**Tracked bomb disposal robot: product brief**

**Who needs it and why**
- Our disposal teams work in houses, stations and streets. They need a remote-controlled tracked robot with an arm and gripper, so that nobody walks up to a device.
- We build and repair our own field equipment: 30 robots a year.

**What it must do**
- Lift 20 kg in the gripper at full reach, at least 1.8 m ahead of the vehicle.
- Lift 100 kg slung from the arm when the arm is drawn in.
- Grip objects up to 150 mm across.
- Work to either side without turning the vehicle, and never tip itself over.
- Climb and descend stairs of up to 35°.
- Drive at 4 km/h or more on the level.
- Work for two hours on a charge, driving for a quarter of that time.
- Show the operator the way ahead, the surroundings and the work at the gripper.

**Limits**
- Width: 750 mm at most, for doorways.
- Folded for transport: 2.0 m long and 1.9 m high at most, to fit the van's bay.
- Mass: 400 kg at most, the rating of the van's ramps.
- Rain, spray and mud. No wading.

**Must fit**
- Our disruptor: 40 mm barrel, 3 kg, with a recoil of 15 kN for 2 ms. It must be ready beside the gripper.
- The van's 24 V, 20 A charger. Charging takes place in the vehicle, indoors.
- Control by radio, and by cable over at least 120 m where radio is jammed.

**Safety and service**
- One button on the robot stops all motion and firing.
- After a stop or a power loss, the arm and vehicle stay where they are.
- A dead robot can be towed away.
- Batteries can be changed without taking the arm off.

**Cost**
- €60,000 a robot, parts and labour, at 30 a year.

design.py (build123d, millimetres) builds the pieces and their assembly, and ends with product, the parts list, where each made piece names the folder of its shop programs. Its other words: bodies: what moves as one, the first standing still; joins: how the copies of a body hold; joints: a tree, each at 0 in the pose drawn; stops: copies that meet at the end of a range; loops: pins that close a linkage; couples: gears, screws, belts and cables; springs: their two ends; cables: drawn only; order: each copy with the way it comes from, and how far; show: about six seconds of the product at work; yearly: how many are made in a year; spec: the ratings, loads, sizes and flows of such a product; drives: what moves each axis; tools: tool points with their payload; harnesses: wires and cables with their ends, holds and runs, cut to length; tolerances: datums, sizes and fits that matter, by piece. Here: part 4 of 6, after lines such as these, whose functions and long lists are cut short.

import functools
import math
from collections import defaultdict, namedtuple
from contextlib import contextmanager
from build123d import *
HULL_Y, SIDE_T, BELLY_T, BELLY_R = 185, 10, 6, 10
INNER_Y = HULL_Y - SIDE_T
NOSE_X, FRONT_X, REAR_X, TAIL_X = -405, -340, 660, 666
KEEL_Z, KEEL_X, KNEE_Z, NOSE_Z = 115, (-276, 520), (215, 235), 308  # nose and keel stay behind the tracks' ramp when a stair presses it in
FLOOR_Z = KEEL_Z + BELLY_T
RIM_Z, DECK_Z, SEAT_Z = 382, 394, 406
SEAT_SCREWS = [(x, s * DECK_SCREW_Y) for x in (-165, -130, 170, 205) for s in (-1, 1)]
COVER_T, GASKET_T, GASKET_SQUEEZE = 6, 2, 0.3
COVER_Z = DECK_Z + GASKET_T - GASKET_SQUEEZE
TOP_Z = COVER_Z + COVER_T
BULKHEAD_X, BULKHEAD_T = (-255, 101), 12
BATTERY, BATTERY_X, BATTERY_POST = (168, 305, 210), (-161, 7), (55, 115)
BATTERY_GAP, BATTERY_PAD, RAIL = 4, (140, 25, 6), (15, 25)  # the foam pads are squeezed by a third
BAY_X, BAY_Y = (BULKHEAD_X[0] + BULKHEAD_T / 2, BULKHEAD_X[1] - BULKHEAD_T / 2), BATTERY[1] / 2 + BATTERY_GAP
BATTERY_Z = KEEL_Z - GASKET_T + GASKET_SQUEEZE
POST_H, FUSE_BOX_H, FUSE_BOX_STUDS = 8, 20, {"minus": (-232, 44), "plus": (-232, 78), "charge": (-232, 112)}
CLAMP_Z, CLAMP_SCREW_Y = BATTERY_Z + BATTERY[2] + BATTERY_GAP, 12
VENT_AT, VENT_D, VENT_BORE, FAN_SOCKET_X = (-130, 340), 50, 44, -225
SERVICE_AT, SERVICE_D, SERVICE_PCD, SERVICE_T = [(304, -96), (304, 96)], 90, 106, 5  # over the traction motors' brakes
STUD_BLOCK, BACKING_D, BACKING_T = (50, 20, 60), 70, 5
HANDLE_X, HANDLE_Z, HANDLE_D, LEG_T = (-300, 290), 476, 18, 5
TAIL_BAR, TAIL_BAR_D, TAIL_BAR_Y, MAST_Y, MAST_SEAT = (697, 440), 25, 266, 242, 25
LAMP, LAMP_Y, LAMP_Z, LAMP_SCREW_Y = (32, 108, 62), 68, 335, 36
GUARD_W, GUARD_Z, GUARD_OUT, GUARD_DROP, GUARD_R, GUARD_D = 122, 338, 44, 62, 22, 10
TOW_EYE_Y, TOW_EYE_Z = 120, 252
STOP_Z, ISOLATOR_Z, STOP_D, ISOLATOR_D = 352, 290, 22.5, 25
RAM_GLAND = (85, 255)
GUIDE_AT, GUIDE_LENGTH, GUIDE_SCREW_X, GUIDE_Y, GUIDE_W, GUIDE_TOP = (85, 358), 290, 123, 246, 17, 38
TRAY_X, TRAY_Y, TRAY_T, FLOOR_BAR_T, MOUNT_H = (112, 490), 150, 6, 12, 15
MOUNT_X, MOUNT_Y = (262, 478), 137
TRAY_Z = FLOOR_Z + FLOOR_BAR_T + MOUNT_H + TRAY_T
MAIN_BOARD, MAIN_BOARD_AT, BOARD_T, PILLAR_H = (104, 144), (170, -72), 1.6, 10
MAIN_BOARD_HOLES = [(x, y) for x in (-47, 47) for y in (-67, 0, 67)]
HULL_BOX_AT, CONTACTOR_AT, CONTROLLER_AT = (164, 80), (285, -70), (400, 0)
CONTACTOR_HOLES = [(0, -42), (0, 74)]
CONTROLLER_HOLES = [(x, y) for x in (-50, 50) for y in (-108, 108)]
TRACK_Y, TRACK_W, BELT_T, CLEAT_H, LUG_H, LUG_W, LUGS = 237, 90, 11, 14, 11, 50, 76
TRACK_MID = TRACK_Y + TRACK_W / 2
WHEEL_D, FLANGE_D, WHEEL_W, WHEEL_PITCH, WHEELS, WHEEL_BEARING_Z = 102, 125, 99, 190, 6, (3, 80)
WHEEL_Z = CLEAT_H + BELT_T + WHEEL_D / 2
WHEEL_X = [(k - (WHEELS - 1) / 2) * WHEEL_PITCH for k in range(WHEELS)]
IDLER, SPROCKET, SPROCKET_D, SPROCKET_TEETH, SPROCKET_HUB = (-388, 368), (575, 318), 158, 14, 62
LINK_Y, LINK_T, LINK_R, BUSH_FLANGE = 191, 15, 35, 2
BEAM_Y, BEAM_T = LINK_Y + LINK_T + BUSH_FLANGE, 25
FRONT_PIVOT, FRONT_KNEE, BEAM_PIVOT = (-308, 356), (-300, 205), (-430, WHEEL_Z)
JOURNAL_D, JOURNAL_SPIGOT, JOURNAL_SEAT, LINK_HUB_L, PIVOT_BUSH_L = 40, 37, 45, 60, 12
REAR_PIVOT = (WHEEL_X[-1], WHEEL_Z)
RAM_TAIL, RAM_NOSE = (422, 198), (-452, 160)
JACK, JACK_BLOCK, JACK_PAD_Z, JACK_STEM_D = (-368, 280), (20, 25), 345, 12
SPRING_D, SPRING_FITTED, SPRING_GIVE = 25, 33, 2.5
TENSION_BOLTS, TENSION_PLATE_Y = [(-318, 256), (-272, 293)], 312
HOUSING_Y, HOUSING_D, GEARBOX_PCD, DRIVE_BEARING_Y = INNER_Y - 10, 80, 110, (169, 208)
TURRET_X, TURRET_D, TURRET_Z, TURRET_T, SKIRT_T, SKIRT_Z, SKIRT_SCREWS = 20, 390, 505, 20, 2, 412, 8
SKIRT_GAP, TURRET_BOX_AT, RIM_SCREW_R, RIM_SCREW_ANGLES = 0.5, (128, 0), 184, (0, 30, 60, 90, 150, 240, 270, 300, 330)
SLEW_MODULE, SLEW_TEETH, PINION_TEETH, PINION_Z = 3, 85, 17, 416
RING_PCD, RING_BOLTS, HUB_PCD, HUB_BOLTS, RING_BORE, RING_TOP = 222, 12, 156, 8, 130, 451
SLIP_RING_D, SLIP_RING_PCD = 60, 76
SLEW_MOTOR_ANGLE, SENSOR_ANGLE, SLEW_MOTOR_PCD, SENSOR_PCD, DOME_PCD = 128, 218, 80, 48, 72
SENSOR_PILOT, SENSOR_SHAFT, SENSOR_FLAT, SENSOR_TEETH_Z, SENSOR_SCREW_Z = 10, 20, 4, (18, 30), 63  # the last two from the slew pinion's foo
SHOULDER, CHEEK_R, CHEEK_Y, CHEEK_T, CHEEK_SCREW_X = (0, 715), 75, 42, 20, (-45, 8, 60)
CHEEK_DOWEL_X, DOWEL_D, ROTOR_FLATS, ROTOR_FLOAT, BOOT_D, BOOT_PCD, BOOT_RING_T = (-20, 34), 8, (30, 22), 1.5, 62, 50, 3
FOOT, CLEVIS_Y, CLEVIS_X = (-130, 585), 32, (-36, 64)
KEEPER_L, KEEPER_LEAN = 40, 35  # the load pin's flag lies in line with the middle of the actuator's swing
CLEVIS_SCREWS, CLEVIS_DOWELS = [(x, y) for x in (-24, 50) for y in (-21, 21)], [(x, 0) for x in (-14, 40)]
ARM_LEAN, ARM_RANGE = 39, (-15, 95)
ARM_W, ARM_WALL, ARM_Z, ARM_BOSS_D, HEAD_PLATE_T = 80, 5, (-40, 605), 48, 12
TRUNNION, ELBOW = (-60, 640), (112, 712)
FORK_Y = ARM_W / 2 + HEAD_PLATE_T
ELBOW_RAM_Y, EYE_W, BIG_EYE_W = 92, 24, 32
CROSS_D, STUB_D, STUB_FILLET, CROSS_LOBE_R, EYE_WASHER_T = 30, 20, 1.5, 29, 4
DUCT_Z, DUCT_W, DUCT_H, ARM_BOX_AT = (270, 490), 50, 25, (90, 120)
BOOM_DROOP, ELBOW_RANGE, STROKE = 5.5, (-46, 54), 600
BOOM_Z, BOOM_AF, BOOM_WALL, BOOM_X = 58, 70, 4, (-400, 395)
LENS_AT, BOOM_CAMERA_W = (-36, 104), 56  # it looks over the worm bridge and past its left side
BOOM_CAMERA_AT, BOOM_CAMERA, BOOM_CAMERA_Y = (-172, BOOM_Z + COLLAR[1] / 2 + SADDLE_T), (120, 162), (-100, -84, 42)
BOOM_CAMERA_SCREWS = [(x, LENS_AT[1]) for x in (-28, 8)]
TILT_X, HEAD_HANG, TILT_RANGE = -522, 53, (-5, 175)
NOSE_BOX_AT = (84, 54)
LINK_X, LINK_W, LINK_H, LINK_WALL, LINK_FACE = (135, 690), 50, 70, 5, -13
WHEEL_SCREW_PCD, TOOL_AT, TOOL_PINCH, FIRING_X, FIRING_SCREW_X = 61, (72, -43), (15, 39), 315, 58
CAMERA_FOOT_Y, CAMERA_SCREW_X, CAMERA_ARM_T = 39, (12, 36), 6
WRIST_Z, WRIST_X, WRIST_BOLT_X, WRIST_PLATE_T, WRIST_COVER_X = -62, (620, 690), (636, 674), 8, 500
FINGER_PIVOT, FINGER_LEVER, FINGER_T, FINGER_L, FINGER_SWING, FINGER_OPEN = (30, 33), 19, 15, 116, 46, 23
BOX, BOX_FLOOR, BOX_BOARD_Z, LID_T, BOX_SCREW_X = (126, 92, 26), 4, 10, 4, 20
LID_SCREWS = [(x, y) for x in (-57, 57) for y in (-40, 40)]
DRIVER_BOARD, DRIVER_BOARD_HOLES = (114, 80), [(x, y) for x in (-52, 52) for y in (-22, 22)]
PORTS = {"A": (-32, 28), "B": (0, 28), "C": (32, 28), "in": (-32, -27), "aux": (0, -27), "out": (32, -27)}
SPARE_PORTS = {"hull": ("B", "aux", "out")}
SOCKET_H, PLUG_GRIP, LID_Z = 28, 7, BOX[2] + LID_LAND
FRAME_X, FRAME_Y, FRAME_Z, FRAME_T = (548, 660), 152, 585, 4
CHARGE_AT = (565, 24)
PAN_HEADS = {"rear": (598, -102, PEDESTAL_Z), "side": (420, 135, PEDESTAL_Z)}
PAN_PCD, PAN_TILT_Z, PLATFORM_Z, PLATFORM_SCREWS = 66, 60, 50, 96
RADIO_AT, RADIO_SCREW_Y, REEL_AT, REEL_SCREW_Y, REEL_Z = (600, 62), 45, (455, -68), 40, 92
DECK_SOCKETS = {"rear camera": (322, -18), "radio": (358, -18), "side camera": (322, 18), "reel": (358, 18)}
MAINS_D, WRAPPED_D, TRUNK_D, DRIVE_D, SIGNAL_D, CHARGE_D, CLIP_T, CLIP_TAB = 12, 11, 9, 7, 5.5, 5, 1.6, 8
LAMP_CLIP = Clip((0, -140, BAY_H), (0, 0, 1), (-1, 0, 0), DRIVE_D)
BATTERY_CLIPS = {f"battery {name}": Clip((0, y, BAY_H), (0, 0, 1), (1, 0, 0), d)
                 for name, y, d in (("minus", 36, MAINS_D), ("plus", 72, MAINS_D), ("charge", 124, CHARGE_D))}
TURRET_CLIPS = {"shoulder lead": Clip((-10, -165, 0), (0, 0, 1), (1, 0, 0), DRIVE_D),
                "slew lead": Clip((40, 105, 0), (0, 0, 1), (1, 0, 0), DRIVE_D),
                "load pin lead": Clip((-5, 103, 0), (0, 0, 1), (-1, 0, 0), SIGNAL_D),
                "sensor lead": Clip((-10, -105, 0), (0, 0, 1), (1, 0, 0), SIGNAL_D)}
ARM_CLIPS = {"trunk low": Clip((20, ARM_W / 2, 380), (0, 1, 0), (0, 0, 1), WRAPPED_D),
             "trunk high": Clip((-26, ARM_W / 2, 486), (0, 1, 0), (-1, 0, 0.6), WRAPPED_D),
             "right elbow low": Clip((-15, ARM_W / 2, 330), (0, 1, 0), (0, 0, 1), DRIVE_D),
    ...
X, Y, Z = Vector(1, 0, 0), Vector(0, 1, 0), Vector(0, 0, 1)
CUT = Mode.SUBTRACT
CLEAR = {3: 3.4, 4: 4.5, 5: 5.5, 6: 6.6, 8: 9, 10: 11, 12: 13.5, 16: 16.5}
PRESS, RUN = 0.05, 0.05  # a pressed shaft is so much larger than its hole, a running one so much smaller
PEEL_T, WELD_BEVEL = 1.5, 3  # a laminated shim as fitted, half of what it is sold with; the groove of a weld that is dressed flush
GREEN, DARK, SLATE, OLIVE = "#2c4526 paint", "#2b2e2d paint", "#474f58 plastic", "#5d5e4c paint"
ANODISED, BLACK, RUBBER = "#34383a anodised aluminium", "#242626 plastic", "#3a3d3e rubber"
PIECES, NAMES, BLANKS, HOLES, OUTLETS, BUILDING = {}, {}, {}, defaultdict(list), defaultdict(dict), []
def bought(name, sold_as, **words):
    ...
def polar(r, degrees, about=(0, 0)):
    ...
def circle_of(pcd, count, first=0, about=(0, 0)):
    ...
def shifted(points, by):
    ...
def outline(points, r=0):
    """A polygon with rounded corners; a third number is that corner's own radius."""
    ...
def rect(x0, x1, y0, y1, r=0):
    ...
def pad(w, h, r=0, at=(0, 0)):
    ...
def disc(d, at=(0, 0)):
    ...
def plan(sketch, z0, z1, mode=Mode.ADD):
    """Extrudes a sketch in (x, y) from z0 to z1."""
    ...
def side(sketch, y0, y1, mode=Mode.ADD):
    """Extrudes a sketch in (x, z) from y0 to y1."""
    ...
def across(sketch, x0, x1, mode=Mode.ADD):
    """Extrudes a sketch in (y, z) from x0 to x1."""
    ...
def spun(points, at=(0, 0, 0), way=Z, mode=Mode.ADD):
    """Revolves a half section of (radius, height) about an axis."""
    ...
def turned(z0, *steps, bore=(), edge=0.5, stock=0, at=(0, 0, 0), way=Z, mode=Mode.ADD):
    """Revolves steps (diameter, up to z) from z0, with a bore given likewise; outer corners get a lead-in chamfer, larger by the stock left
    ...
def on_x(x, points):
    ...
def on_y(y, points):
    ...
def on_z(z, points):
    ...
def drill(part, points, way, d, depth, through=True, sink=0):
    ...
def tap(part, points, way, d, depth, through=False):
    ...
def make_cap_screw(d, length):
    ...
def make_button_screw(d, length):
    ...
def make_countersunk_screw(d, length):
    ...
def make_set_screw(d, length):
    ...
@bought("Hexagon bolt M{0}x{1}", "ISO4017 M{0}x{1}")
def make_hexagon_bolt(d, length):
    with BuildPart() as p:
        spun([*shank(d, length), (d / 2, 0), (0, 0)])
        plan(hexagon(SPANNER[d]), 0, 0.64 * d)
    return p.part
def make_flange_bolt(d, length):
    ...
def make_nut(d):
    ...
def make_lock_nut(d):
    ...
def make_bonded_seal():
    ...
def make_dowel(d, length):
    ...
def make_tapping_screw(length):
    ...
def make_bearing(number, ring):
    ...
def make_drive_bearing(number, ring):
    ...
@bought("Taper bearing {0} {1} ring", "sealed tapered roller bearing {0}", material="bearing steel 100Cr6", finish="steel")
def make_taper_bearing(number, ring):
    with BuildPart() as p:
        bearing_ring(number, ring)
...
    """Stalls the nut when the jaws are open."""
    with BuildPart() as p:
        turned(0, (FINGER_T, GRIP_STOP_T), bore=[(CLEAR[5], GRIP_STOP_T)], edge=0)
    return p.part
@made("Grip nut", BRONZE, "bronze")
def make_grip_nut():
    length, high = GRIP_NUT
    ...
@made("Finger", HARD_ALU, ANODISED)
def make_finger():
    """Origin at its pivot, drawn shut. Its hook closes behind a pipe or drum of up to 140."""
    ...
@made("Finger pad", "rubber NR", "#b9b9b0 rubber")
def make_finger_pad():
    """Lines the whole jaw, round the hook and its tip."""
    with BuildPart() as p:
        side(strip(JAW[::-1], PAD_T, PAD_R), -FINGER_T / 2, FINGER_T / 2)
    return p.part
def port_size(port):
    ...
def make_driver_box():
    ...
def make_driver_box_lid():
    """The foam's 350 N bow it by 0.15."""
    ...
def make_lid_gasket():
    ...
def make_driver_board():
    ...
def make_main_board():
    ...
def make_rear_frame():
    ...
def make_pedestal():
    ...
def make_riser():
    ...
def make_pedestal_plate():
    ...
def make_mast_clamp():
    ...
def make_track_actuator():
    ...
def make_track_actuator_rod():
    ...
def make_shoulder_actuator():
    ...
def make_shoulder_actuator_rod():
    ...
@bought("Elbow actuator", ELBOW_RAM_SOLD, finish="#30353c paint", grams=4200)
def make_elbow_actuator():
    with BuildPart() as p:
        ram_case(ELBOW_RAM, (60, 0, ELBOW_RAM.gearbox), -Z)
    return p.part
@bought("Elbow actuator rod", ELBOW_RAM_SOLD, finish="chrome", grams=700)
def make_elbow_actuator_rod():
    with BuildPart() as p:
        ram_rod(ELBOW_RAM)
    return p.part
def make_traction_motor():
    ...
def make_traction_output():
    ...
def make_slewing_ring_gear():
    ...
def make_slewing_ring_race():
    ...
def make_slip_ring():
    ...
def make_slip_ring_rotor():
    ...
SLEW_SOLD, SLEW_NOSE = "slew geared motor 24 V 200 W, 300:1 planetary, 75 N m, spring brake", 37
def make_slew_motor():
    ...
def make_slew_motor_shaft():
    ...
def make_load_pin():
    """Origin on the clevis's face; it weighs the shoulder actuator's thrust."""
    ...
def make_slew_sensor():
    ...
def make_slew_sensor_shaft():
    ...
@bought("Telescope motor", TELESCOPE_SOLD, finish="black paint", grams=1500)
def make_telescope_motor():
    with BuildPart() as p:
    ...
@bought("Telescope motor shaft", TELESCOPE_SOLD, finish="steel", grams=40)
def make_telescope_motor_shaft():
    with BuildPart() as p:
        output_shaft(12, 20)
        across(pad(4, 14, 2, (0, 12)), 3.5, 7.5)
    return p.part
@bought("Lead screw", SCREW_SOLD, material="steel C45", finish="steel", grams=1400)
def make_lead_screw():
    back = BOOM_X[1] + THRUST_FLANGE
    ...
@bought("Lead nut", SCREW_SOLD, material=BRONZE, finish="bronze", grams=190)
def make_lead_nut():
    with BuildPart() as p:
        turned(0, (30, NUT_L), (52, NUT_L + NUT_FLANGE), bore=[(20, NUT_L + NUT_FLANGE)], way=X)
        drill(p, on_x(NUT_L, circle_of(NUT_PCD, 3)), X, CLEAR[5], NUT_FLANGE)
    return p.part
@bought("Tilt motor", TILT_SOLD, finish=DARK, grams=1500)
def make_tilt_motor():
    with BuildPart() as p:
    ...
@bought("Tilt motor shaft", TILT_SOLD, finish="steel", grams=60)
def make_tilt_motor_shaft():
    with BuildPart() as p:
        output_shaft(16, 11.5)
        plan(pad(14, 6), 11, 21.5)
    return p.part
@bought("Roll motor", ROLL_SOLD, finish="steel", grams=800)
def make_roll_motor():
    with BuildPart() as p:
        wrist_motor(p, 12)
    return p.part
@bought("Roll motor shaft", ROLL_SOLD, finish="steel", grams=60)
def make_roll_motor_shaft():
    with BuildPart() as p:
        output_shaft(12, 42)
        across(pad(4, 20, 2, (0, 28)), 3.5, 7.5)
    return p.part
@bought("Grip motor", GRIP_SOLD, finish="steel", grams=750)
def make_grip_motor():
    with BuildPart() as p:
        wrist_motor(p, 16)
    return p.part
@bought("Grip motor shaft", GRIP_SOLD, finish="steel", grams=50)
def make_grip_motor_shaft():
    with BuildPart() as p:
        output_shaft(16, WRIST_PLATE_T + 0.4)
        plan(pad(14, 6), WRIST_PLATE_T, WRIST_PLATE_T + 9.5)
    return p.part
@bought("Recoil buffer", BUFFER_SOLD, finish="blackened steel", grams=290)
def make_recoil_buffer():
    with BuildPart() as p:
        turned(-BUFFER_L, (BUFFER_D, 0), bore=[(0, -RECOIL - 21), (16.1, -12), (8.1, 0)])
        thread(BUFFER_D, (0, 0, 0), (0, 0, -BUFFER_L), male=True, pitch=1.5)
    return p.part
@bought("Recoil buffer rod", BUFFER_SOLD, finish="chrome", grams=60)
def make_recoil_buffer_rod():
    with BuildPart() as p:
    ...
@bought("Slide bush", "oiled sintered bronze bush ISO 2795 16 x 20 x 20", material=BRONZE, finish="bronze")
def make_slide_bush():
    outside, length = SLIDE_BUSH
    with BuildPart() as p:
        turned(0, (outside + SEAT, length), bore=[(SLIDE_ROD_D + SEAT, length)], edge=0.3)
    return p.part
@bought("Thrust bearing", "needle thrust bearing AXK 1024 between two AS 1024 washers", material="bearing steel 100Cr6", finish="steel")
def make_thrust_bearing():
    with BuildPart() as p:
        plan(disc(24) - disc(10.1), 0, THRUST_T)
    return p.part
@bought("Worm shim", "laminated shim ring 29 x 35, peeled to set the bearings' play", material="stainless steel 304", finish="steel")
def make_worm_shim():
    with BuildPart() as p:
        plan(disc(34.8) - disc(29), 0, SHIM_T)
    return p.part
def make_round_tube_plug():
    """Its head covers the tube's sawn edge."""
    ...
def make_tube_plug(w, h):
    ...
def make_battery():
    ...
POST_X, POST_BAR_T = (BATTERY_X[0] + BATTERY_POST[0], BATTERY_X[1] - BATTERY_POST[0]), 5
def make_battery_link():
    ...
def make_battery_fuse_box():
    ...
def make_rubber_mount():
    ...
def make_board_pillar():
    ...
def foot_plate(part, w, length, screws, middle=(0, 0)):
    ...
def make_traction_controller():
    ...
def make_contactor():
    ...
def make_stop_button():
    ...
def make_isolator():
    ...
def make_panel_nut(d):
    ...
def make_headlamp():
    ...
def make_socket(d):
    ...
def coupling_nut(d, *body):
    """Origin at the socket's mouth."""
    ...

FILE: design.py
@bought("Plug M{0}", "sealed round plug M{0}, straight", finish="#8c7d4a anodised aluminium", grams=25)
def make_plug(d):
    with BuildPart() as p:
        coupling_nut(d, (d + 3, 2 * d + 4), (d - 1, 2 * d + 14))
        OUTLETS[BUILDING[-1]]["lead"] = ("lead", Z * (2 * d + 14), Z)
    return p.part


@bought("Sealing cap M{0}", "sealing cap for an unused round socket M{0}", finish="#8c7d4a anodised aluminium", grams=6)
def make_sealing_cap(d):
    with BuildPart() as p:
        coupling_nut(d, (d, 9))
    return p.part


@bought("Angled plug M{0}", "sealed round plug M{0}, angled, with a head that can be turned", finish="#8c7d4a anodised aluminium", grams=30)
def make_angled_plug(d):
    high = d + 8
    with BuildPart() as p:
        coupling_nut(d, (d + 3, high + d / 2 + 3))
        turned(0, (d + 2, d + 8), (d - 1, d + 16), at=(0, 0, high), way=X)
        OUTLETS[BUILDING[-1]]["lead"] = ("lead", Vector(d + 16, 0, high), X)
    return p.part


PAN_SOLD = "pan and tilt head 24 V 10 W, a worm servo on each axis that stalls at 5 N m, slip ring for the camera's own 12 V, CAN, IP66"


@bought("Pan base", PAN_SOLD, finish="#d9dad4 paint", grams=300)
def make_pan_base():
    with BuildPart() as p:
        turned(0, (80, 15), (30, 24), (40, 30), edge=0)
        tap(p, on_z(0, circle_of(PAN_PCD, 3)), Z, 5, 10)
        outlet("lead", (-40, 0, 7), -X, d=11)
    return p.part


@bought("Pan body", PAN_SOLD, finish="#d9dad4 paint", grams=1100)
def make_pan_body():
    with BuildPart() as p:
        side(outline([(-42, 15.1, 4), (42, 15.1, 4), (42, PAN_TILT_Z + 38), (-42, PAN_TILT_Z + 38)], 32), -40, 40)
        turned(15, (30.1, 23.9), (40.1, 30.1), edge=0, mode=CUT)
        side(disc(16.1, (0, PAN_TILT_Z)), -40, 40, CUT)
    return p.part


@bought("Tilt platform", PAN_SOLD, finish="#d9dad4 paint", grams=250)
def make_tilt_platform():
    with BuildPart() as p:
        plan(pad(60, 92), PLATFORM_Z - 4, PLATFORM_Z)
        for s in (-1, 1):
            side(outline([(-16, -16, 15), (16, -16, 15), (30, PLATFORM_Z), (-30, PLATFORM_Z)]), s * 43 - 2.9, s * 43 + 2.9)
        side(disc(16), -42, 42)
        plan(pad(110, 30, 5), PLATFORM_Z - 4, PLATFORM_Z)
        drill(p, on_z(PLATFORM_Z, circle_of(PLATFORM_SCREWS, 2)), -Z, CLEAR[5], 4)
        outlet("lead", (0, -45.9, 0), -Y, d=11)
    return p.part


def lens(d, at, length):
    turned(0, (d, length), edge=1, at=at, way=-X)
    turned(length / 2, (d - 8, length), edge=0, at=at, way=-X, mode=CUT)


@bought("Rear camera", "zoom camera 12 V 8 W in a sealed case, with lamp, loudspeaker and video aerial", finish="#1e2024 paint", grams=1700)
def make_rear_camera():
    with BuildPart() as p:
        across(rect(-48, 48, 0, 84, 8), -80, 85)
        across(rect(-52, 52, 6, 88, 8) - rect(-46, 46, 0, 82, 4), -112, -60)
        lens(60, (-80, 0, 42), 16)
        across(rect(-34, 34, 80, 108, 8), -55, 70)
        spun([(0, 106), (12, 106), (14, 150), (32, 166), (32, 172), (26, 172), (0, 156)], at=(-35, 10, 0))
        turned(0, (16, 60), (6, 190), at=(55, -18, 104), way=(-0.17, 0.08, 1))
        outlet("socket", (55, -48, 42), -Y, "M12 5")
        tap(p, on_z(0, circle_of(PLATFORM_SCREWS, 2)), Z, 5, 10)
    return p.part


@bought("Side camera", "driving camera 12 V 5 W in a sealed case, with lamp", finish="#1e2024 paint", grams=800)
def make_side_camera():
    with BuildPart() as p:
        across(rect(-32, 32, 0, 56, 8), -62, 70)
        across(rect(-35, 35, 52, 60, 3), -88, 60)
        lens(46, (-62, 0, 27), 18)
        turned(58, (20, 96), edge=2, at=(10, 0, 0))
        outlet("socket", (-20, -32, 28), -Y, "M12 5")
        tap(p, on_z(0, circle_of(PLATFORM_SCREWS, 2)), Z, 5, 10)
    return p.part


@bought("Boom camera", "zoom camera block 12 V 4 W, sealed", finish="#1e2024 paint", grams=420)
def make_boom_camera():
    side_y = BOOM_CAMERA_W / 2
    with BuildPart() as p:
        across(rect(-side_y, side_y, -26, 30, 4), -40, 22)
        lens(50, (-40, 0, 0), 30)
        tap(p, [(x, side_y, 0) for x, _ in BOOM_CAMERA_SCREWS], -Y, 5, 10)
        outlet("lead", (22, 0, 0), X, d=9, length=3)
    return p.part


@bought("Head camera", "aiming camera 12 V 6 W in a sealed case, with hood and lamp", finish="#26282a paint", grams=750)
def make_head_camera():
    """It looks along -x; its lamp is on the side away from the link."""
    with BuildPart() as p:
        across(pad(LINK_W, 66, 6), -45, 55)
        lens(76, (-45, 0, 0), 42)
        across(rect(-8, 8, 30, 44), 0, 40)
        turned(-50, (44, -20), (60, 8), edge=3, at=(0, 0, 64), way=-X)
        outlet("lead", (55, 0, 0), X)
        side(rect(-44, -2, -16, 16, 4), -CAMERA_FOOT_Y, 0)
        tap(p, [(-x, -CAMERA_FOOT_Y, 0) for x in CAMERA_SCREW_X], Y, 5, 12)
    return p.part


@bought("Firing unit", "capacitor firing unit 24 V 2 A for one disruptor, with key switch, binding posts, CAN and its terminator, IP67", finish=DARK, grams=300)
def make_firing_unit():
    """It fires only with its key turned, the FIRE line armed by the main board, and its own command on the bus; until then its posts are shorted."""
    with BuildPart() as p:
        foot_plate(p, 2 * FIRING_SCREW_X + 16, 38, circle_of(2 * FIRING_SCREW_X, 2))
        side(outline([(-50, 4, 0), (50, 4, 0), (36, 30), (-50, 30)], 5), -22, 22)
        turned(30, (16, 33), at=(-25, 0, 0))
        for s in (-1, 1):
            turned(30, (6, 33), (11, 43), at=(20, s * 10, 0))
        outlet("lead", (-50, -13, 19), -X, d=11)
    return p.part


@bought("Radio", "data and video radio 12 V 15 W, sealed", finish="#2a2c2b paint", grams=1600)
def make_radio():
    with BuildPart() as p:
        plan(pad(104, 150, 10), 0, 58)
        for k in range(-3, 4):
            plan(pad(88, 5, 0, (0, 18 * k)), 58, 65)
        tap(p, on_z(0, circle_of(2 * RADIO_SCREW_Y, 2, 90)), Z, 5, 10)
        outlet("socket", (-52, -35, 22), -X, "M12 5")
        for name, y in (("command", -20), ("video", 30)):
            outlet(name, (52, y, 22), X, "BNC", d=10)
    return p.part


REEL_SOLD = "tether reel with 150 m of fibre cable, 24 V 18 W rewind motor, its driver and a 12 V media converter"


@bought("Reel frame", REEL_SOLD, finish=DARK, grams=2600)
def make_reel_frame():
    with BuildPart() as p:
        plan(pad(110, 150), 0, 12)
        for s in (-1, 1):
            side(outline([(-30, 0, 0), (55, 0, 0), (55, REEL_Z + 24), (-22, REEL_Z + 24)], 20), s * 72 - 3, s * 72 + 3)
        side(disc(20.1, (0, REEL_Z)), -75, 75, CUT)
        turned(75, (84, 110), (60, 150), edge=3, at=(0, 0, REEL_Z), way=Y)
        for s in (-1, 1):  # the heads of the side plates' screws
            for screw in on_y(s * 75, [(-18, 7), (14, 7), (46, 7), (46, 40), (46, 70)]):
                turned(0, (7, 2), edge=0.7, at=screw, way=Y * s)
        tap(p, on_z(0, circle_of(2 * REEL_SCREW_Y, 2, 90)), Z, 6, 12, through=True)
        outlet("lead", (0, 130, REEL_Z + 30), Z)
    return p.part


@bought("Reel drum", REEL_SOLD, finish="#d2561e plastic", grams=2400)
def make_reel_drum():
    with BuildPart() as p:
        turned(-74.9, (20, -68.9), (148, -63), (140, 63), (148, 68.9), (20, 74.9), edge=1, way=Y)
    return p.part


MAST_LEAD_Z = 60


@bought("Mast aerial", "video aerial with radome on a glass-fibre mast, 25 mm foot", finish="#dcdcd2 plastic", grams=900)
def make_mast_aerial():
    with BuildPart() as p:
        spun([(0, 0), (12.4, 0), (12.4, 330), (8, 336), (8, 580), (46, 592), (46, 700, 6), (0, 700)])
        outlet("lead", (0, -12.4, MAST_LEAD_Z), -Y, d=9)
    return p.part


@bought("Stub aerial", "command aerial, rubber stub, 25 mm foot", finish=BLACK, grams=200)
def make_stub_aerial():
    with BuildPart() as p:
        spun([(0, 0), (12.4, 0), (12.4, 130), (7, 232, 4), (0, 232)])
        outlet("lead", (0, 12.4, MAST_LEAD_Z), Y, d=9)
    return p.part


# ================================================================ where each copy sits, in the order of assembly
# Every screw, stud and plain nut in metal takes medium thread locker, which also seals its hole. Bushes, guides, screws and gears are greased.
def at(point, way=Z, x=None):
    return Plane(point, x_dir=x, z_dir=way).location


def xz(point, y=0):
    return Vector(point[0], y, point[1])


def spot(frame, *point):
    return (frame * Pos(*point)).position


def heading(frame, way):
    return spot(frame, way) - frame.position


HULL, TURRET = Location(), Pos(TURRET_X, 0, TURRET_Z)
ARM = Pos(xz(SHOULDER)) * Rot(0, -ARM_LEAN, 0)
CRADLE = Pos(spot(ARM, xz(ELBOW))) * Rot(0, -BOOM_DROOP, 0)
BOOM = CRADLE * Pos(0, 0, BOOM_Z)
NOSE = BOOM * Pos(TILT_X, 0, 0)
HEAD = Pos(NOSE.position) * Rot(0, HEAD_HANG, 0)
WRIST = HEAD * Pos(WRIST_X[0], 0, WRIST_Z)
PALM = HEAD * Pos(WRIST_X[1], 0, WRIST_Z)
FINGERS = {"upper": PALM * Pos(xz(FINGER_PIVOT)), "lower": PALM * Rot(180, 0, 0) * Pos(xz(FINGER_PIVOT))}
SHELL = CRADLE * Pos(xz(BOOM_CAMERA_AT))
BOXES = {"hull": Pos(*HULL_BOX_AT, TRAY_Z) * Rot(0, 0, 90), "turret": TURRET * Pos(*TURRET_BOX_AT) * Rot(0, 0, 90),
         "arm": ARM * at(xz(ARM_BOX_AT), Y, Z), "nose": NOSE * at(xz(NOSE_BOX_AT, -FORK_Y), -Y, -X)}
SIDES = {"left": -1, "right": 1}

# Before painting, these are bolted together and lined up: the cheeks on the shoulder pin, the worm's two bearing seats on a mandrel.
# Each dowel hole is then drilled and reamed through both pieces, and they are marked as a set
REAMED_TOGETHER = [["Turret plate", "Turret cheek"], ["Turret plate", "Foot clevis"], ["Nose block", "Worm bridge"], ["Worm bridge", "Worm cap"]]

PLACES, BODIES, JOINS, ORDER, KNOWN = defaultdict(list), defaultdict(list), [], [], {}
BENCH, NOW = [ORDER], {}


def link(body, frame):
    """What follows belongs to this body, and is given in this frame."""
    NOW.update(body=body, frame=frame)


def copy(part, place=Location(), body=None, **joins):
    """One more copy of a piece; press="Shaft-1" and the like join it to others."""
    piece = NAMES[id(part)]
    PLACES[piece].append(NOW["frame"] * place)
    name = f"{piece}-{len(PLACES[piece])}"
    BODIES[body or NOW["body"]].append(name)
    JOINS.extend([name, other, how] for how, others in joins.items() for other in ([others] if isinstance(others, str) else others))
    return name


def step(names, way, travel=300):
    BENCH[-1].append({"put": names, "from": heading(NOW["frame"], way), "travel": travel} if BENCH[-1] else {"put": names})
    return names


def by_path(*moves):
    """The last step takes several straight moves, from its place outward."""
    BENCH[-1][-1] = {"put": BENCH[-1][-1]["put"], "path": [heading(NOW["frame"], move) for move in moves]}


def put(part, place=Location(), way=Z, travel=300, body=None, **joins):
    return step([copy(part, place, body, **joins)], way, travel)[0]


def screws(part, points, way, body=None):
    """Screws or nuts that bear at points, with their heads toward way."""
    return step([copy(part, at(point, way), body) for point in points], way, math.ceil(part.bounding_box().size.Z) + 6)


def dowels(length, points, way, piece, d=DOWEL_D):
    """Dowels pressed in flush at points, from the side of way."""
    return step([copy(make_dowel(d, length), at(point, -way), press=piece) for point in points], way, length + 6)


def unit(case, output, place, way, body, travel=300, **joins):
    """A bought unit: its case on this body, its output on another."""
    return step([copy(case, place), copy(output, place, body, **joins)], way, travel)


def bearing(make, number, place, way, housing, inner_body):
    """Presses a bearing into a housing of this body, and gives its inner ring."""
    rings = [copy(make(number, "outer"), place, press=housing), copy(make(number, "inner"), place, inner_body)]
    return step(rings, way, 60)[1]


def shaft_in_bearings(part, place, make, number, seats, way, housing, body):
    """The front bearing is pressed onto the shaft by its inner ring, then into the housing by its outer ring. The rear one follows
    under a sleeve that bears on both rings, with the shaft's end and the housing on the anvil, so no force passes the balls."""
    rear, front = seats
    with aside(f"{body} shaft", way):
        shaft = put(part, place, body=body)
        step([copy(make(number, "outer"), front, press=housing), copy(make(number, "inner"), front, body, press=shaft)], -way)
    join("press", [bearing(make, number, rear, -way, housing, body)], shaft)
    return shaft


def join(how, names, other):
    JOINS.extend([name, other, how] for name in names)


def bed(names, wall):
    join("glue", [names] if isinstance(names, str) else names, wall)


@contextmanager
def aside(name, way, travel=400):
    """A group that is built on the bench, then brought in."""
    now = dict(NOW)
    BENCH.append([])
    yield
    steps = BENCH.pop()
    NOW.update(now)
    BENCH[-1].append({"group": name, "steps": steps})
    step(["@" + name], way, travel)


def fit_clips(clips, frame=Location(), *way_out, screw=10):
    for name, clip in clips.items():
        place = frame * at(clip.at, clip.up, clip.along)
        loop = NOW["frame"] * place * Pos(0, CLIP_TAB + clip.d / 2, CLIP_T + clip.d / 2)
        KNOWN[name] = {"by": put(make_cable_clip(clip.d), place, heading(place, Z), 20), "at": loop.position, "along": heading(loop, X)}
        if way_out:
            by_path(*way_out)
        screws(make_button_screw(5, screw), [spot(place, 0, 0, CLIP_T)], heading(place, Z))


def port_mouth(port):
    return Pos(*PORTS[port], BOX_BOARD_Z + BOARD_T + SOCKET_H)


def driver_box(where):
    now = dict(NOW)
    link(now["body"], BOXES[where])
    put(make_driver_box(), travel=60)
    screws(make_button_screw(5, 10), on_z(BOX_FLOOR, circle_of(2 * BOX_SCREW_X, 2)), Z)
    with aside(f"{where} driver board", Z, 60):
        board = KNOWN[where, "board"] = put(make_driver_board(), Pos(0, 0, BOX_BOARD_Z))
        for port, point in PORTS.items():
            KNOWN[where, port] = copy(make_socket(port_size(port)), Pos(*point, BOX_BOARD_Z + BOARD_T), solder=board)
        step([KNOWN[where, port] for port in PORTS], Z, 20)
    screws(make_cap_screw(3, 6), on_z(BOX_BOARD_Z + BOARD_T, DRIVER_BOARD_HOLES), Z)
    put(make_lid_gasket(), Pos(0, 0, BOX[2]), travel=30)
    put(make_driver_box_lid(), Pos(0, 0, LID_Z), travel=30)
    screws(make_button_screw(4, 12), on_z(LID_Z + LID_T, LID_SCREWS), Z)
    for port in SPARE_PORTS.get(where, ()):
        put(make_sealing_cap(port_size(port)), port_mouth(port), travel=20)
    NOW.update(now)


def weld_hull():
    """TIG fillet welds, made before painting."""
    link("hull", HULL)
    belly = put(make_hull_belly())
    sides = {s: put(make_hull_side(), Pos(0, s * (HULL_Y - SIDE_T / 2) - SIDE_T / 2, 0), Y * s, weld=belly) for s in (-1, 1)}
    step([copy(make_bulkhead(), Pos(x, 0, FLOOR_Z), weld=[belly, *sides.values()]) for x in BULKHEAD_X], Z)
    step([copy(make_floor_bar(), Pos(x, 0, FLOOR_Z), weld=belly) for x in MOUNT_X], Z)
    step([copy(make_battery_rail(), Pos(0, s * RAIL_Y, FLOOR_Z), weld=belly) for s in sides], Z)
    step([copy(make_lamp_guard(), Pos(FRONT_X, s * LAMP_Y, GUARD_Z), weld=belly) for s in sides], -X)
    blocks = step([copy(make_stud_block(), Pos(xz(FRONT_PIVOT, s * (INNER_Y - STUD_BLOCK[1] / 2))), weld=[belly, plate]) for s, plate in sides.items()], Z)
    put(make_hull_rim(), Pos(0, 0, RIM_Z), weld=[belly, *sides.values(), *blocks])
    brackets = []
    for s, plate in sides.items():
        y = s * (HULL_Y + LEG_T / 2)
        put(make_jack_block(), at(xz(JACK, s * (BEAM_Y + BEAM_T / 2)), Z, X * s), Y * s, weld=plate)
        step([copy(make_handle_leg(), at((x, y, HANDLE_Z), Z, X * -x), weld=plate) for x in HANDLE_X], Y * s)
        brackets.append(put(make_tail_bracket(), Pos(xz(TAIL_BAR, y)), Y * s, weld=plate))
    put(make_tail_bar(), Pos(xz(TAIL_BAR)), Y, 600, weld=brackets)


def fit_hull():
    link("hull", HULL)
    for s in (-1, 1):
        wall = f"Hull side-{(s + 3) // 2}"
        bed(put(make_headlamp(), Pos(FRONT_X, s * LAMP_Y, LAMP_Z), -X), "Hull belly-1")
        screws(make_cap_screw(6, 16), on_x(FRONT_X + BELLY_T, circle_of(2 * LAMP_SCREW_Y, 2, 0, (s * LAMP_Y, LAMP_Z))), X)
        bed(put(make_tow_eye(), at((REAR_X, s * TOW_EYE_Y, TOW_EYE_Z), X, Z), X), "Hull belly-1")
        screws(make_nut(10), [(REAR_X - BELLY_T, s * TOW_EYE_Y, TOW_EYE_Z)], -X)
        by_path(X * -60, Z * 200)
        for part, point in ((make_link_stud(), FRONT_PIVOT), (make_actuator_stud(), RAM_TAIL), (make_spiral_gland(), RAM_GLAND)):
            bed(put(part, at(xz(point, s * HULL_Y), Y * s), Y * s), wall)
        bed(put(make_battery_fan() if s > 0 else make_battery_vent(), at(xz(VENT_AT, s * HULL_Y), Y * s, X * -s), Y * s), wall)
        screws(make_panel_nut(VENT_D), on_y(s * INNER_Y, [VENT_AT]), Y * -s)
        by_path(Y * -s * 50, Z * -300)
        for part, y in ((make_backing_washer(), INNER_Y), (make_nut(16), INNER_Y - BACKING_T)):
            screws(part, on_y(s * y, [RAM_TAIL]), Y * -s)
            by_path(Y * -s * 50, Z * 250)
    mounts = [(x, s * MOUNT_Y) for x in MOUNT_X for s in (-1, 1)]
    screws(make_rubber_mount(), on_z(FLOOR_Z + FLOOR_BAR_T, mounts), Z)
    with aside("electronics", Z):
        put(make_electronics_tray(), Pos(0, 0, TRAY_Z))
        for part, place, feet in ((make_traction_controller(), CONTROLLER_AT, CONTROLLER_HOLES), (make_contactor(), CONTACTOR_AT, CONTACTOR_HOLES)):
            put(part, Pos(*place, TRAY_Z))
            screws(make_button_screw(5, 10), on_z(TRAY_Z + 4, shifted(feet, place)), Z)
        screws(make_board_pillar(), on_z(TRAY_Z, shifted(MAIN_BOARD_HOLES, MAIN_BOARD_AT)), Z)
        put(make_main_board(), Pos(*MAIN_BOARD_AT, TRAY_Z + PILLAR_H))
        screws(make_cap_screw(3, 6), on_z(TRAY_Z + PILLAR_H + BOARD_T, shifted(MAIN_BOARD_HOLES, MAIN_BOARD_AT)), Z)
        driver_box("hull")
    by_path(Z * 130, X * 142, Z * 200)
    screws(make_button_screw(6, 12), on_z(TRAY_Z, mounts), Z)
    for n, (x, s) in enumerate(zip(BULKHEAD_X, (1, -1)), 1):
        for z in (FLOOR_Z + 18, CLAMP_Z - 18):
            put(make_battery_pad(), at((x + s * BULKHEAD_T / 2, 0, z), X * s, Y), glue=f"Bulkhead-{n}")
            by_path(X * s * 140, Z * 300)
        for battery in BATTERY_X:
            put(make_battery_pad(), at((battery, -s * BAY_Y, FLOOR_Z + RAIL[1] / 2), Y * s, X), glue=f"Battery rail-{n}")
            by_path(Y * s * 30, X * -battery, Z * 300)
    with aside("battery strap", Z):
        strap = put(make_battery_strap(), Pos(0, 0, CLAMP_Z))
        step([copy(make_battery_pad(), at((x, 0, CLAMP_Z), -Z, X), glue=strap) for x in BATTERY_X], -Z)
    by_path(Z * 35, X * 520, Z * 100)
    screws(make_cap_screw(6, 16), [(x, s * CLAMP_SCREW_Y, CLAMP_Z + COVER_T) for x in BULKHEAD_X for s in (-1, 1)], Z)
    fit_clips({"lamps front": LAMP_CLIP}, Pos(BULKHEAD_X[0], 0, FLOOR_Z), Z * 20, Y * 30, Z * 100)
    fit_clips({"lamps rear": LAMP_CLIP, **BATTERY_CLIPS}, Pos(BULKHEAD_X[1], 0, FLOOR_Z), Z * 20, Y * 8, Z * 100)


def fit_batteries():
    """The pack is jacked up into the belly on its tray; its three leads are bolted on through the front hatch."""
    link("hull", HULL)
    lids = BATTERY_Z + BATTERY[2]
    put(make_tray_gasket(), Pos(0, 0, KEEL_Z), -Z)
    with aside("battery pack", -Z):
        put(make_battery_tray(), Pos(0, 0, BATTERY_Z))
        for x, turn in zip(BATTERY_X, (0, 180)):
            put(make_battery(), Pos(x, 0, BATTERY_Z) * Rot(0, 0, turn))
        for part, s in ((make_battery_fuse_box(), 1), (make_battery_link(), -1)):
            put(part, Pos(0, 0, lids))
            screws(make_button_screw(8, 16), [(x, s * BATTERY_POST[1], lids + POST_H + POST_BAR_T) for x in POST_X], Z)
    screws(make_button_screw(6, 25), on_z(BATTERY_Z - BELLY_T, BAY_SCREWS), -Z)


def fit_switches():
    link("hull", HULL)
    bed(put(make_isolator(), at((REAR_X - BELLY_T, 0, ISOLATOR_Z), -X, Z), -X), "Hull belly-1")
    by_path(X * -60, Z * 200)
    screws(make_panel_nut(24), [(REAR_X, 0, ISOLATOR_Z)], X)
    bed(put(make_stop_button(), at((REAR_X, 0, STOP_Z), X), X), "Hull belly-1")
    screws(make_panel_nut(22), [(REAR_X - BELLY_T, 0, STOP_Z)], -X)
    by_path(X * -60, Z * 100)


def fit_drive(name, s):
    """The traction drive of one side, about the sprocket's axis with z outward."""
    link("hull", at(xz(SPROCKET), Y * s, X))
    turning = f"{name} sprocket"
    with aside(f"{name} shaft housing", -Z):
        housing = put(make_shaft_housing(), Pos(0, 0, HOUSING_Y))
        bed(housing, f"Hull side-{(s + 3) // 2}")
        seats = [Pos(0, 0, y) for y in DRIVE_BEARING_Y]
        shaft = shaft_in_bearings(make_drive_shaft(), Location(), make_drive_bearing, "6206", seats, Z, housing, turning)
        put(make_shaft_seal(), Pos(0, 0, TRACK_Y - 11), press=housing)
        put(make_circlip(30), Pos(0, 0, DRIVE_BEARING_Y[0] - 1.5), -Z, 100, turning, snap=shaft)
        step([copy(make_key(8, 7, 40), Pos(d / 2 - 4, 0, z), turning, press=shaft) for z, d in SHAFT_KEYS], X, 80)
    by_path(Z * -170, X * -10, Y * -s * 200)


def fit_traction_motor(name, s):
    link("hull", at(xz(SPROCKET), Y * s, X))
    unit(make_traction_motor(), make_traction_output(), Pos(0, 0, HOUSING_Y), -Z, f"{name} sprocket")
    by_path(Z * -80, Y * -s * 200)
    bed(screws(make_button_screw(8, 35), on_z(HULL_Y, circle_of(GEARBOX_PCD, 4, 45)), Z), f"Hull side-{(s + 3) // 2}")


def fit_ram(case, rod, tail, nose, body, way, up):
    line = (nose - tail).normalized()
    place = at(tail, line, (up - line * up.dot(line)).normalized())
    return step([copy(case, place, body), copy(rod, place * Pos(0, 0, (nose - tail).length), body + " rod")], way)


def fit_running_gear(name, s):
    out = Y * s
    beam_body, front_link, rear_link, tension_arm = (f"{name} {body}" for body in ("beam", "front link", "rear link", "tension arm"))

    def axis(point, y, way=out):
        return at(xz(point, s * y), way, X)

    def flat(point, y, t):
        return Pos(xz(point, s * (y + t / 2) - t / 2))

    def circlip(point, journal):
        put(make_circlip(JOURNAL_D), axis(point, JOURNAL_CLIP_Y + 0.05), out, snap=journal)

    link(beam_body, HULL)
    with aside(f"{name} bogie", out):
        beam = put(make_wheel_beam(), flat((0, 0), BEAM_Y, BEAM_T))
        step([copy(make_beam_bush(), axis(pivot, BEAM_Y), press=beam) for pivot in (BEAM_PIVOT, REAR_PIVOT)], -out)
        step([copy(make_wheel_axle(), axis((x, WHEEL_Z), TRACK_Y), press=beam) for x in WHEEL_X[:-1]], out)
        put(make_actuator_pin(), axis(RAM_NOSE, BEAM_Y), out, press=beam)
        link(front_link, HULL)
        with aside(front_link, -out):
            swing = put(make_front_swing_link(), flat(FRONT_PIVOT, LINK_Y, LINK_T))
            pin = put(make_link_pin(), axis(BEAM_PIVOT, TRACK_Y), out, weld=swing)
            hub = put(make_link_hub(), axis(FRONT_PIVOT, TRACK_Y), out, weld=swing)
            put(make_pivot_bush(), axis(FRONT_PIVOT, LINK_Y), -out, press=hub)
            put(make_pivot_bush(), axis(FRONT_PIVOT, LINK_Y + LINK_HUB_L, -out), out, press=hub)
        circlip(BEAM_PIVOT, pin)
        link(rear_link, HULL)
        with aside(rear_link, -out):
            swing = put(make_rear_swing_link(), flat(SPROCKET, LINK_Y, LINK_T))
            rear_axle = put(make_rear_axle(), axis(REAR_PIVOT, TRACK_Y), out, weld=swing)
            put(make_housing_bush(), axis(SPROCKET, LINK_Y), -out, press=swing)
        circlip(REAR_PIVOT, rear_axle)
    link("hull", HULL)
    put(make_shim(HOUSING_D, 96), axis(SPROCKET, LINK_Y + LINK_T + 0.25), out)
    put(make_circlip(HOUSING_D), axis(SPROCKET, LINK_Y + LINK_T + PEEL_T + 0.25), out, snap=f"Shaft housing-{(s + 3) // 2}")
    jack = Pos(JACK[0], s * (BEAM_Y + BEAM_T / 2), JACK_PAD_Z - SPRING_FITTED)
    put(make_jack_screw(), jack, travel=100)
    screws(make_nut(10), [(JACK[0], jack.position.Y, JACK[1] - JACK_BLOCK[1] / 2)], -Z)
    by_path(Z * -20, out * 60)
    put(make_tension_spring(), jack, travel=60)
    link(tension_arm, HULL)
    with aside(tension_arm, out):
        rocker = put(make_tension_arm(), flat(FRONT_PIVOT, BEAM_Y, BEAM_T))
        put(make_beam_bush(), axis(FRONT_PIVOT, BEAM_Y), -out, press=rocker)
        put(make_wheel_axle(), axis(IDLER, TRACK_Y), out, press=rocker)
    link(front_link, HULL)
    circlip(FRONT_PIVOT, hub)
    link("hull", HULL)
    stud_end = LINK_Y + LINK_HUB_L + BUSH_FLANGE
    put(make_end_cap(), axis(FRONT_PIVOT, stud_end), out)
    screws(make_flange_bolt(10, 20), on_y(s * (stud_end + 5), [FRONT_PIVOT]), out)
    fit_ram(make_track_actuator(), make_track_actuator_rod(), xz(RAM_TAIL, s * TRACK_MID), xz(RAM_NOSE, s * TRACK_MID), f"{name} track ram", out, Z)
    for pin, body in ((RAM_TAIL, "hull"), (RAM_NOSE, beam_body)):
        screws(make_flange_bolt(10, 16), on_y(s * (TRACK_MID + EYE_W / 2 + 0.1), [pin]), out, body)
    link(tension_arm, HULL)
    step([copy(make_tension_spacer(), axis(bolt, BEAM_Y + BEAM_T)) for bolt in TENSION_BOLTS], out)
    put(make_tension_plate(), flat(FRONT_PIVOT, TENSION_PLATE_Y, LEG_T), out)
    screws(make_cap_screw(8, 100), on_y(s * (TENSION_PLATE_Y + LEG_T), TENSION_BOLTS), out)

    hubs = [(f"{name} wheel {k}", (x, WHEEL_Z), beam_body if k < WHEELS else rear_link) for k, x in enumerate(WHEEL_X, 1)]
    for body, centre, carrier in hubs + [(f"{name} idler", IDLER, tension_arm)]:
        link(body, axis(centre, TRACK_Y))
        with aside(body, Z, 150):
            wheel = put(make_wheel())
            bearing(make_bearing, "6004", Pos(0, 0, WHEEL_BEARING_Z[0]), -Z, wheel, carrier)
            put(make_bearing_spacer(), travel=100, body=carrier)
            bearing(make_bearing, "6004", Pos(0, 0, WHEEL_BEARING_Z[1]), Z, wheel, carrier)
        screws(make_flange_bolt(12, 20), [(0, 0, WHEEL_BOLT_Z)], Z, carrier)
        KNOWN.setdefault((name, "wheels"), []).append((body, carrier, xz(centre, s * TRACK_MID), wheel))

    link("hull", at(xz(GUIDE_AT, s * HULL_Y), Z, X * s))
    rail = put(make_guide_rail(), way=Y)
    bed(rail, f"Hull side-{(s + 3) // 2}")
    bed(screws(make_button_screw(6, 12), on_y(3, circle_of(2 * GUIDE_SCREW_X, 2)), Y), rail)
    put(make_guide_strip(), Pos(0, GUIDE_Y - HULL_Y, GUIDE_TOP))
    bolts = circle_of(2 * GUIDE_SCREW_X, 2, 0, (0, GUIDE_Y - HULL_Y))
    screws(make_countersunk_screw(5, 20), on_z(GUIDE_TOP + 8, bolts), Z)
    screws(make_lock_nut(5), on_z(GUIDE_TOP - 3, bolts), -Z)

    link(f"{name} sprocket", axis(SPROCKET, TRACK_Y))
    put(make_sprocket())
    put(make_end_cap(), Pos(0, 0, SPROCKET_HUB))
    screws(make_flange_bolt(10, 20), [(0, 0, SPROCKET_HUB + 5)], Z)
    link("hull", HULL)
    # The endless track is laid round the wheels, pushed home with the sprocket inside it, and jacked until the spring gives it 940 N.
    cord = copy(make_track_cord(), Pos(0, s * TRACK_MID, 0))
    ORDER.extend({"put": [layer], "in_place": "wound"} for layer in (cord, copy(make_track(), Pos(0, s * TRACK_MID, 0), overmould=cord)))

def cover_screws(which):
    for x, y in COVER_SCREWS[which]:
        screws(make_bonded_seal(), [(x, y, TOP_Z)], Z)
        screws(make_button_screw(6, 20), [(x, y, TOP_Z + 1)], Z)
        if x > FRAME_X[0] and abs(y) < FRAME_Y:
            by_path(Z * 80, X * 100)


def fit_rear_deck():
    link("hull", HULL)
    put(make_rear_gasket(), Pos(0, 0, DECK_Z))
    with aside("rear deck", Z):
        cover = put(make_rear_cover(), Pos(0, 0, COVER_Z))
        frame = put(make_rear_frame(), Pos(0, 0, FRAME_Z), weld=cover)
        for name, tube, foot in (("rear", make_riser(), frame), ("side", make_pedestal(), cover)):
            put(make_pedestal_plate(), Pos(PAN_HEADS[name]), weld=put(tube, Pos(PAN_HEADS[name]), weld=foot))
        KNOWN.update(zip(DECK_SOCKETS, screws(make_deck_socket(), on_z(TOP_Z, DECK_SOCKETS.values()), Z)))
        bed([KNOWN[name] for name in DECK_SOCKETS], cover)
        bed(put(make_charge_socket(), Pos(*CHARGE_AT, TOP_Z)), cover)
        by_path(Z * 30, X * 200)
        for point in on_z(TOP_Z, SERVICE_AT):
            bed(unit(make_service_hatch(), make_service_lid(), Pos(point), Z, "hull", 30)[0], cover)
        screws(make_button_screw(4, 12), on_z(TOP_Z + SERVICE_T, SERVICE_SCREWS), Z)
        reel = Pos(*REEL_AT, TOP_Z)
        step([copy(make_reel_frame(), reel), copy(make_reel_drum(), reel * Pos(0, 0, REEL_Z), "reel")], Z)
        bed(["Reel frame-1", *screws(make_cap_screw(6, 16), on_z(COVER_Z, circle_of(2 * REEL_SCREW_Y, 2, 90, REEL_AT)), -Z)], cover)
        put(make_radio(), Pos(*RADIO_AT, FRAME_Z))
        screws(make_button_screw(5, 12), on_z(FRAME_Z - FRAME_T, circle_of(2 * RADIO_SCREW_Y, 2, 90, RADIO_AT)), -Z)
        for name, camera in (("rear", make_rear_camera()), ("side", make_side_camera())):
            link("hull", Pos(PAN_HEADS[name]))
            step([copy(make_pan_base()), copy(make_pan_body(), body=f"{name} pan"), copy(make_tilt_platform(), Pos(0, 0, PAN_TILT_Z), f"{name} camera")], Z)
            for point in on_z(-FRAME_T, circle_of(PAN_PCD, 3)):
                screws(make_button_screw(5, 12), [point], -Z)
            link(f"{name} camera", Pos(PAN_HEADS[name]) * Pos(0, 0, PAN_TILT_Z + PLATFORM_Z))
            put(camera)
            screws(make_button_screw(5, 12), on_z(-4, circle_of(PLATFORM_SCREWS, 2)), -Z)
    cover_screws("rear")
    for s, aerial in ((-1, make_stub_aerial()), (1, make_mast_aerial())):
        link("hull", Pos(xz(TAIL_BAR, s * MAST_Y)))
        put(make_mast_clamp(), way=Y * s)
        put(aerial, Pos(0, 0, MAST_SEAT))
        screws(make_set_screw(8, 12), [(TAIL_BAR_D / 2 + 12, 0, 0), (12.4 + 12, 0, 45)], X)
        put(make_round_tube_plug(), at(Y * s * (TAIL_BAR_Y - MAST_Y), Y * s), Y * s, press="Tail bar-1")


def close_hull():
    link("hull", HULL)
    centre = (TURRET_X, 0)
    with aside("turret seat", Z):
        seat = put(make_turret_seat(), Pos(0, 0, DECK_Z))
        unit(make_slip_ring(), make_slip_ring_rotor(), Pos(*centre, SEAT_Z), Z, "turret")
        screws(make_button_screw(5, 12), on_z(SEAT_Z + 4, circle_of(SLIP_RING_PCD, 3, 0, centre)), Z)
        with aside("slewing ring", Z):
            ring, _ = unit(make_slewing_ring_gear(), make_slewing_ring_race(), Pos(*centre, SEAT_Z), Z, "turret")
            dowels(24, on_z(DECK_Z, shifted(RING_DOWELS, centre)), -Z, ring)
        screws(make_cap_screw(10, 30), on_z(DECK_Z, circle_of(RING_PCD, RING_BOLTS, 0, centre)), -Z)
    bed(["Hull rim-1", "Slip ring-1", "Slewing ring gear-1", *screws(make_cap_screw(8, 25), on_z(SEAT_Z, SEAT_SCREWS), Z)], seat)
    put(make_front_gasket(), Pos(0, 0, DECK_Z))
    put(make_front_cover(), Pos(0, 0, COVER_Z))
    cover_screws("front")
    fit_rear_deck()
    link("hull", HULL)
    step([copy(make_handle_bar(), Pos(x, 0, HANDLE_Z)) for x in HANDLE_X], Z, 100)
    for s in (-1, 1):
        screws(make_button_screw(8, 20), [(x, s * (HULL_Y + LEG_T), HANDLE_Z) for x in HANDLE_X], Y * s)


def fit_turret():
    link("turret", TURRET)
    put(make_turret_hub(), Pos(0, 0, RING_TOP - TURRET_Z))
    with aside("turret", Z):
        plate = put(make_turret_plate())
        put(make_foot_clevis(), Pos(*CLEVIS_AT, FOOT[1] - TURRET_Z))
        dowels(36, on_z(-TURRET_T, shifted(CLEVIS_DOWELS, CLEVIS_AT)), -Z, plate)
        screws(make_cap_screw(10, 40), on_z(-TURRET_T, shifted(CLEVIS_SCREWS, CLEVIS_AT)), -Z)

        def pinion(point, angle):
            return Pos(*point, PINION_Z - TURRET_Z) * Rot(0, 0, angle * (1 + SLEW_TEETH / PINION_TEETH))

        driving, driven = pinion(SLEW_MOTOR_AT, SLEW_MOTOR_ANGLE), pinion(SENSOR_AT, SENSOR_ANGLE)
        face = (*SLEW_MOTOR_AT, -SLEW_NOSE)
        step([copy(make_slew_motor(), at(face, -Z, Vector(*SLEW_MOTOR_AT))), copy(make_slew_motor_shaft(), at(face, -Z, heading(driving, X)), "slew pinion")], Z)
        for point in on_z(8, SLEW_MOTOR_SCREWS):
            screws(make_button_screw(6, 20), [point], Z)
        face = (*SENSOR_AT, -SENSOR_PILOT)
        step([copy(make_slew_sensor(), at(face, -Z, X)), copy(make_slew_sensor_shaft(), at(face, -Z, heading(driven, X)), "sensor pinion")], Z)
        screws(make_cap_screw(4, 25), on_z(-TURRET_T, SENSOR_SCREWS), -Z)
        put(make_sensor_dome(), Pos(*SENSOR_AT))
        screws(make_tapping_screw(32), on_z(-TURRET_T, shifted(DOME_SCREWS, SENSOR_AT)), -Z)
        step([copy(make_turret_cheek(), Pos(SHOULDER[0] - TURRET_X, y, SHOULDER[1] - TURRET_Z)) for y in (-CHEEK_Y - CHEEK_T, CHEEK_Y)], Z)
        dowels(36, on_z(-TURRET_T, CHEEK_DOWELS), -Z, plate)
        screws(make_cap_screw(10, 30), on_z(10.5 - TURRET_T, CHEEK_SCREWS), -Z)
        for part, place, body, seat, z in ((make_slew_pinion(), driving, "slew pinion", 9.5, 39),
                                           (make_sensor_pinion(), driven, "sensor pinion", SENSOR_FLAT, SENSOR_SCREW_Z)):
            put(part, place, -Z, body=body)
            screws(make_set_screw(6, 10), [spot(place, -seat - 10 + 0.01, 0, z)], heading(place, -X), body)
        put(make_turret_skirt(), way=-Z)
        for angle in SKIRT_ANGLES:
            screws(make_button_screw(5, 10), [(*polar(TURRET_D / 2, angle), -TURRET_T / 2)], Vector(*polar(1, angle)))
    dowels(70, on_z(0, HUB_DOWELS), Z, plate)
    screws(make_cap_screw(10, 70), on_z(0, circle_of(HUB_PCD, HUB_BOLTS, 180 / HUB_BOLTS)), Z)
    put(make_rotor_boot(), travel=30)
    put(make_boot_ring(), Pos(0, 0, GASKET_T - GASKET_SQUEEZE), travel=30)
    screws(make_button_screw(4, 12), on_z(GASKET_T - GASKET_SQUEEZE + BOOT_RING_T, circle_of(BOOT_PCD, 3)), Z)
    screws(make_button_screw(5, 10), on_z(0, RIM_SCREWS), Z)
    driver_box("turret")
    fit_clips(TURRET_CLIPS)


def pin_through(part, point, half):
    """A headed pin from the left, with its end cap and bolt on the right."""
    put(part, at(xz(point, -half), Y), -Y)
    put(make_end_cap(), at(xz(point, half), Y), Y, 12)
    screws(make_flange_bolt(10, 20), on_y(half + 5, [point]), Y)


def fit_arm():
    link("arm", ARM)
    with aside("lower arm", Z):
        tube = put(make_arm_tube())
        boss = put(make_arm_boss(), at((0, -ARM_W / 2, 0), Y), Y, weld=tube)
        for s in (-1, 1):
            put(make_arm_head_plate(), Pos(0, s * (ARM_W + HEAD_PLATE_T) / 2 - HEAD_PLATE_T / 2, 0), Y * s, weld=tube)
        put(make_cable_duct(), Pos(ARM_W / 2, 0, 0), X, weld=tube)
        put(make_box_bracket(), Pos(xz(ARM_BOX_AT)), X, weld=tube)
        for s, z in zip((-1, 1), ARM_Z):
            put(make_shoulder_bush(), at((0, s * ARM_W / 2, 0), Y * -s), Y * s, press=boss)
            put(make_tube_plug(ARM_W, ARM_W), at((0, 0, z), Z * s, X), Z * s, press=tube)
        driver_box("arm")
        fit_clips(ARM_CLIPS)
    link("turret", HULL)
    pin_through(make_shoulder_pin(), SHOULDER, CHEEK_Y + CHEEK_T)
    fit_ram(make_shoulder_actuator(), make_shoulder_actuator_rod(), xz(FOOT), spot(ARM, xz(TRUNNION)), "shoulder ram", -X, X)
    pin = put(make_load_pin(), Pos(xz(FOOT, CLEVIS_Y)), Y, 100)
    BENCH[-1][-1]["turn"] = {"at": xz(FOOT), "axis": Y, "angle": KEEPER_LEAN}  # its flag passes the slew motor hanging plumb
    screws(make_button_screw(6, 16), on_y(CLEVIS_Y + 5, shifted([KEEPER_AT], FOOT)), Y)
    put(make_circlip(25), at(xz(FOOT, -CLEVIS_Y - 0.15), -Y), -Y, 12, snap=pin)
    link("arm", ARM)
    step([copy(make_eye_spacer(), at(xz(TRUNNION, s * ARM_W / 2), Y * -s)) for s in (-1, 1)], -X, 60)
    put(make_cross_shaft(), at(xz(TRUNNION), Y), Y)
    screws(make_set_screw(6, 10), [(TRUNNION[0] - (CROSS_D - RUN) / 2 - 10, s * (ARM_W + HEAD_PLATE_T) / 2, TRUNNION[1]) for s in (-1, 1)], -X)


def radial_screws(part, x, r, angles):
    for angle in angles:
        point, way = radial(x, r, angle)
        screws(part, [point], -way)
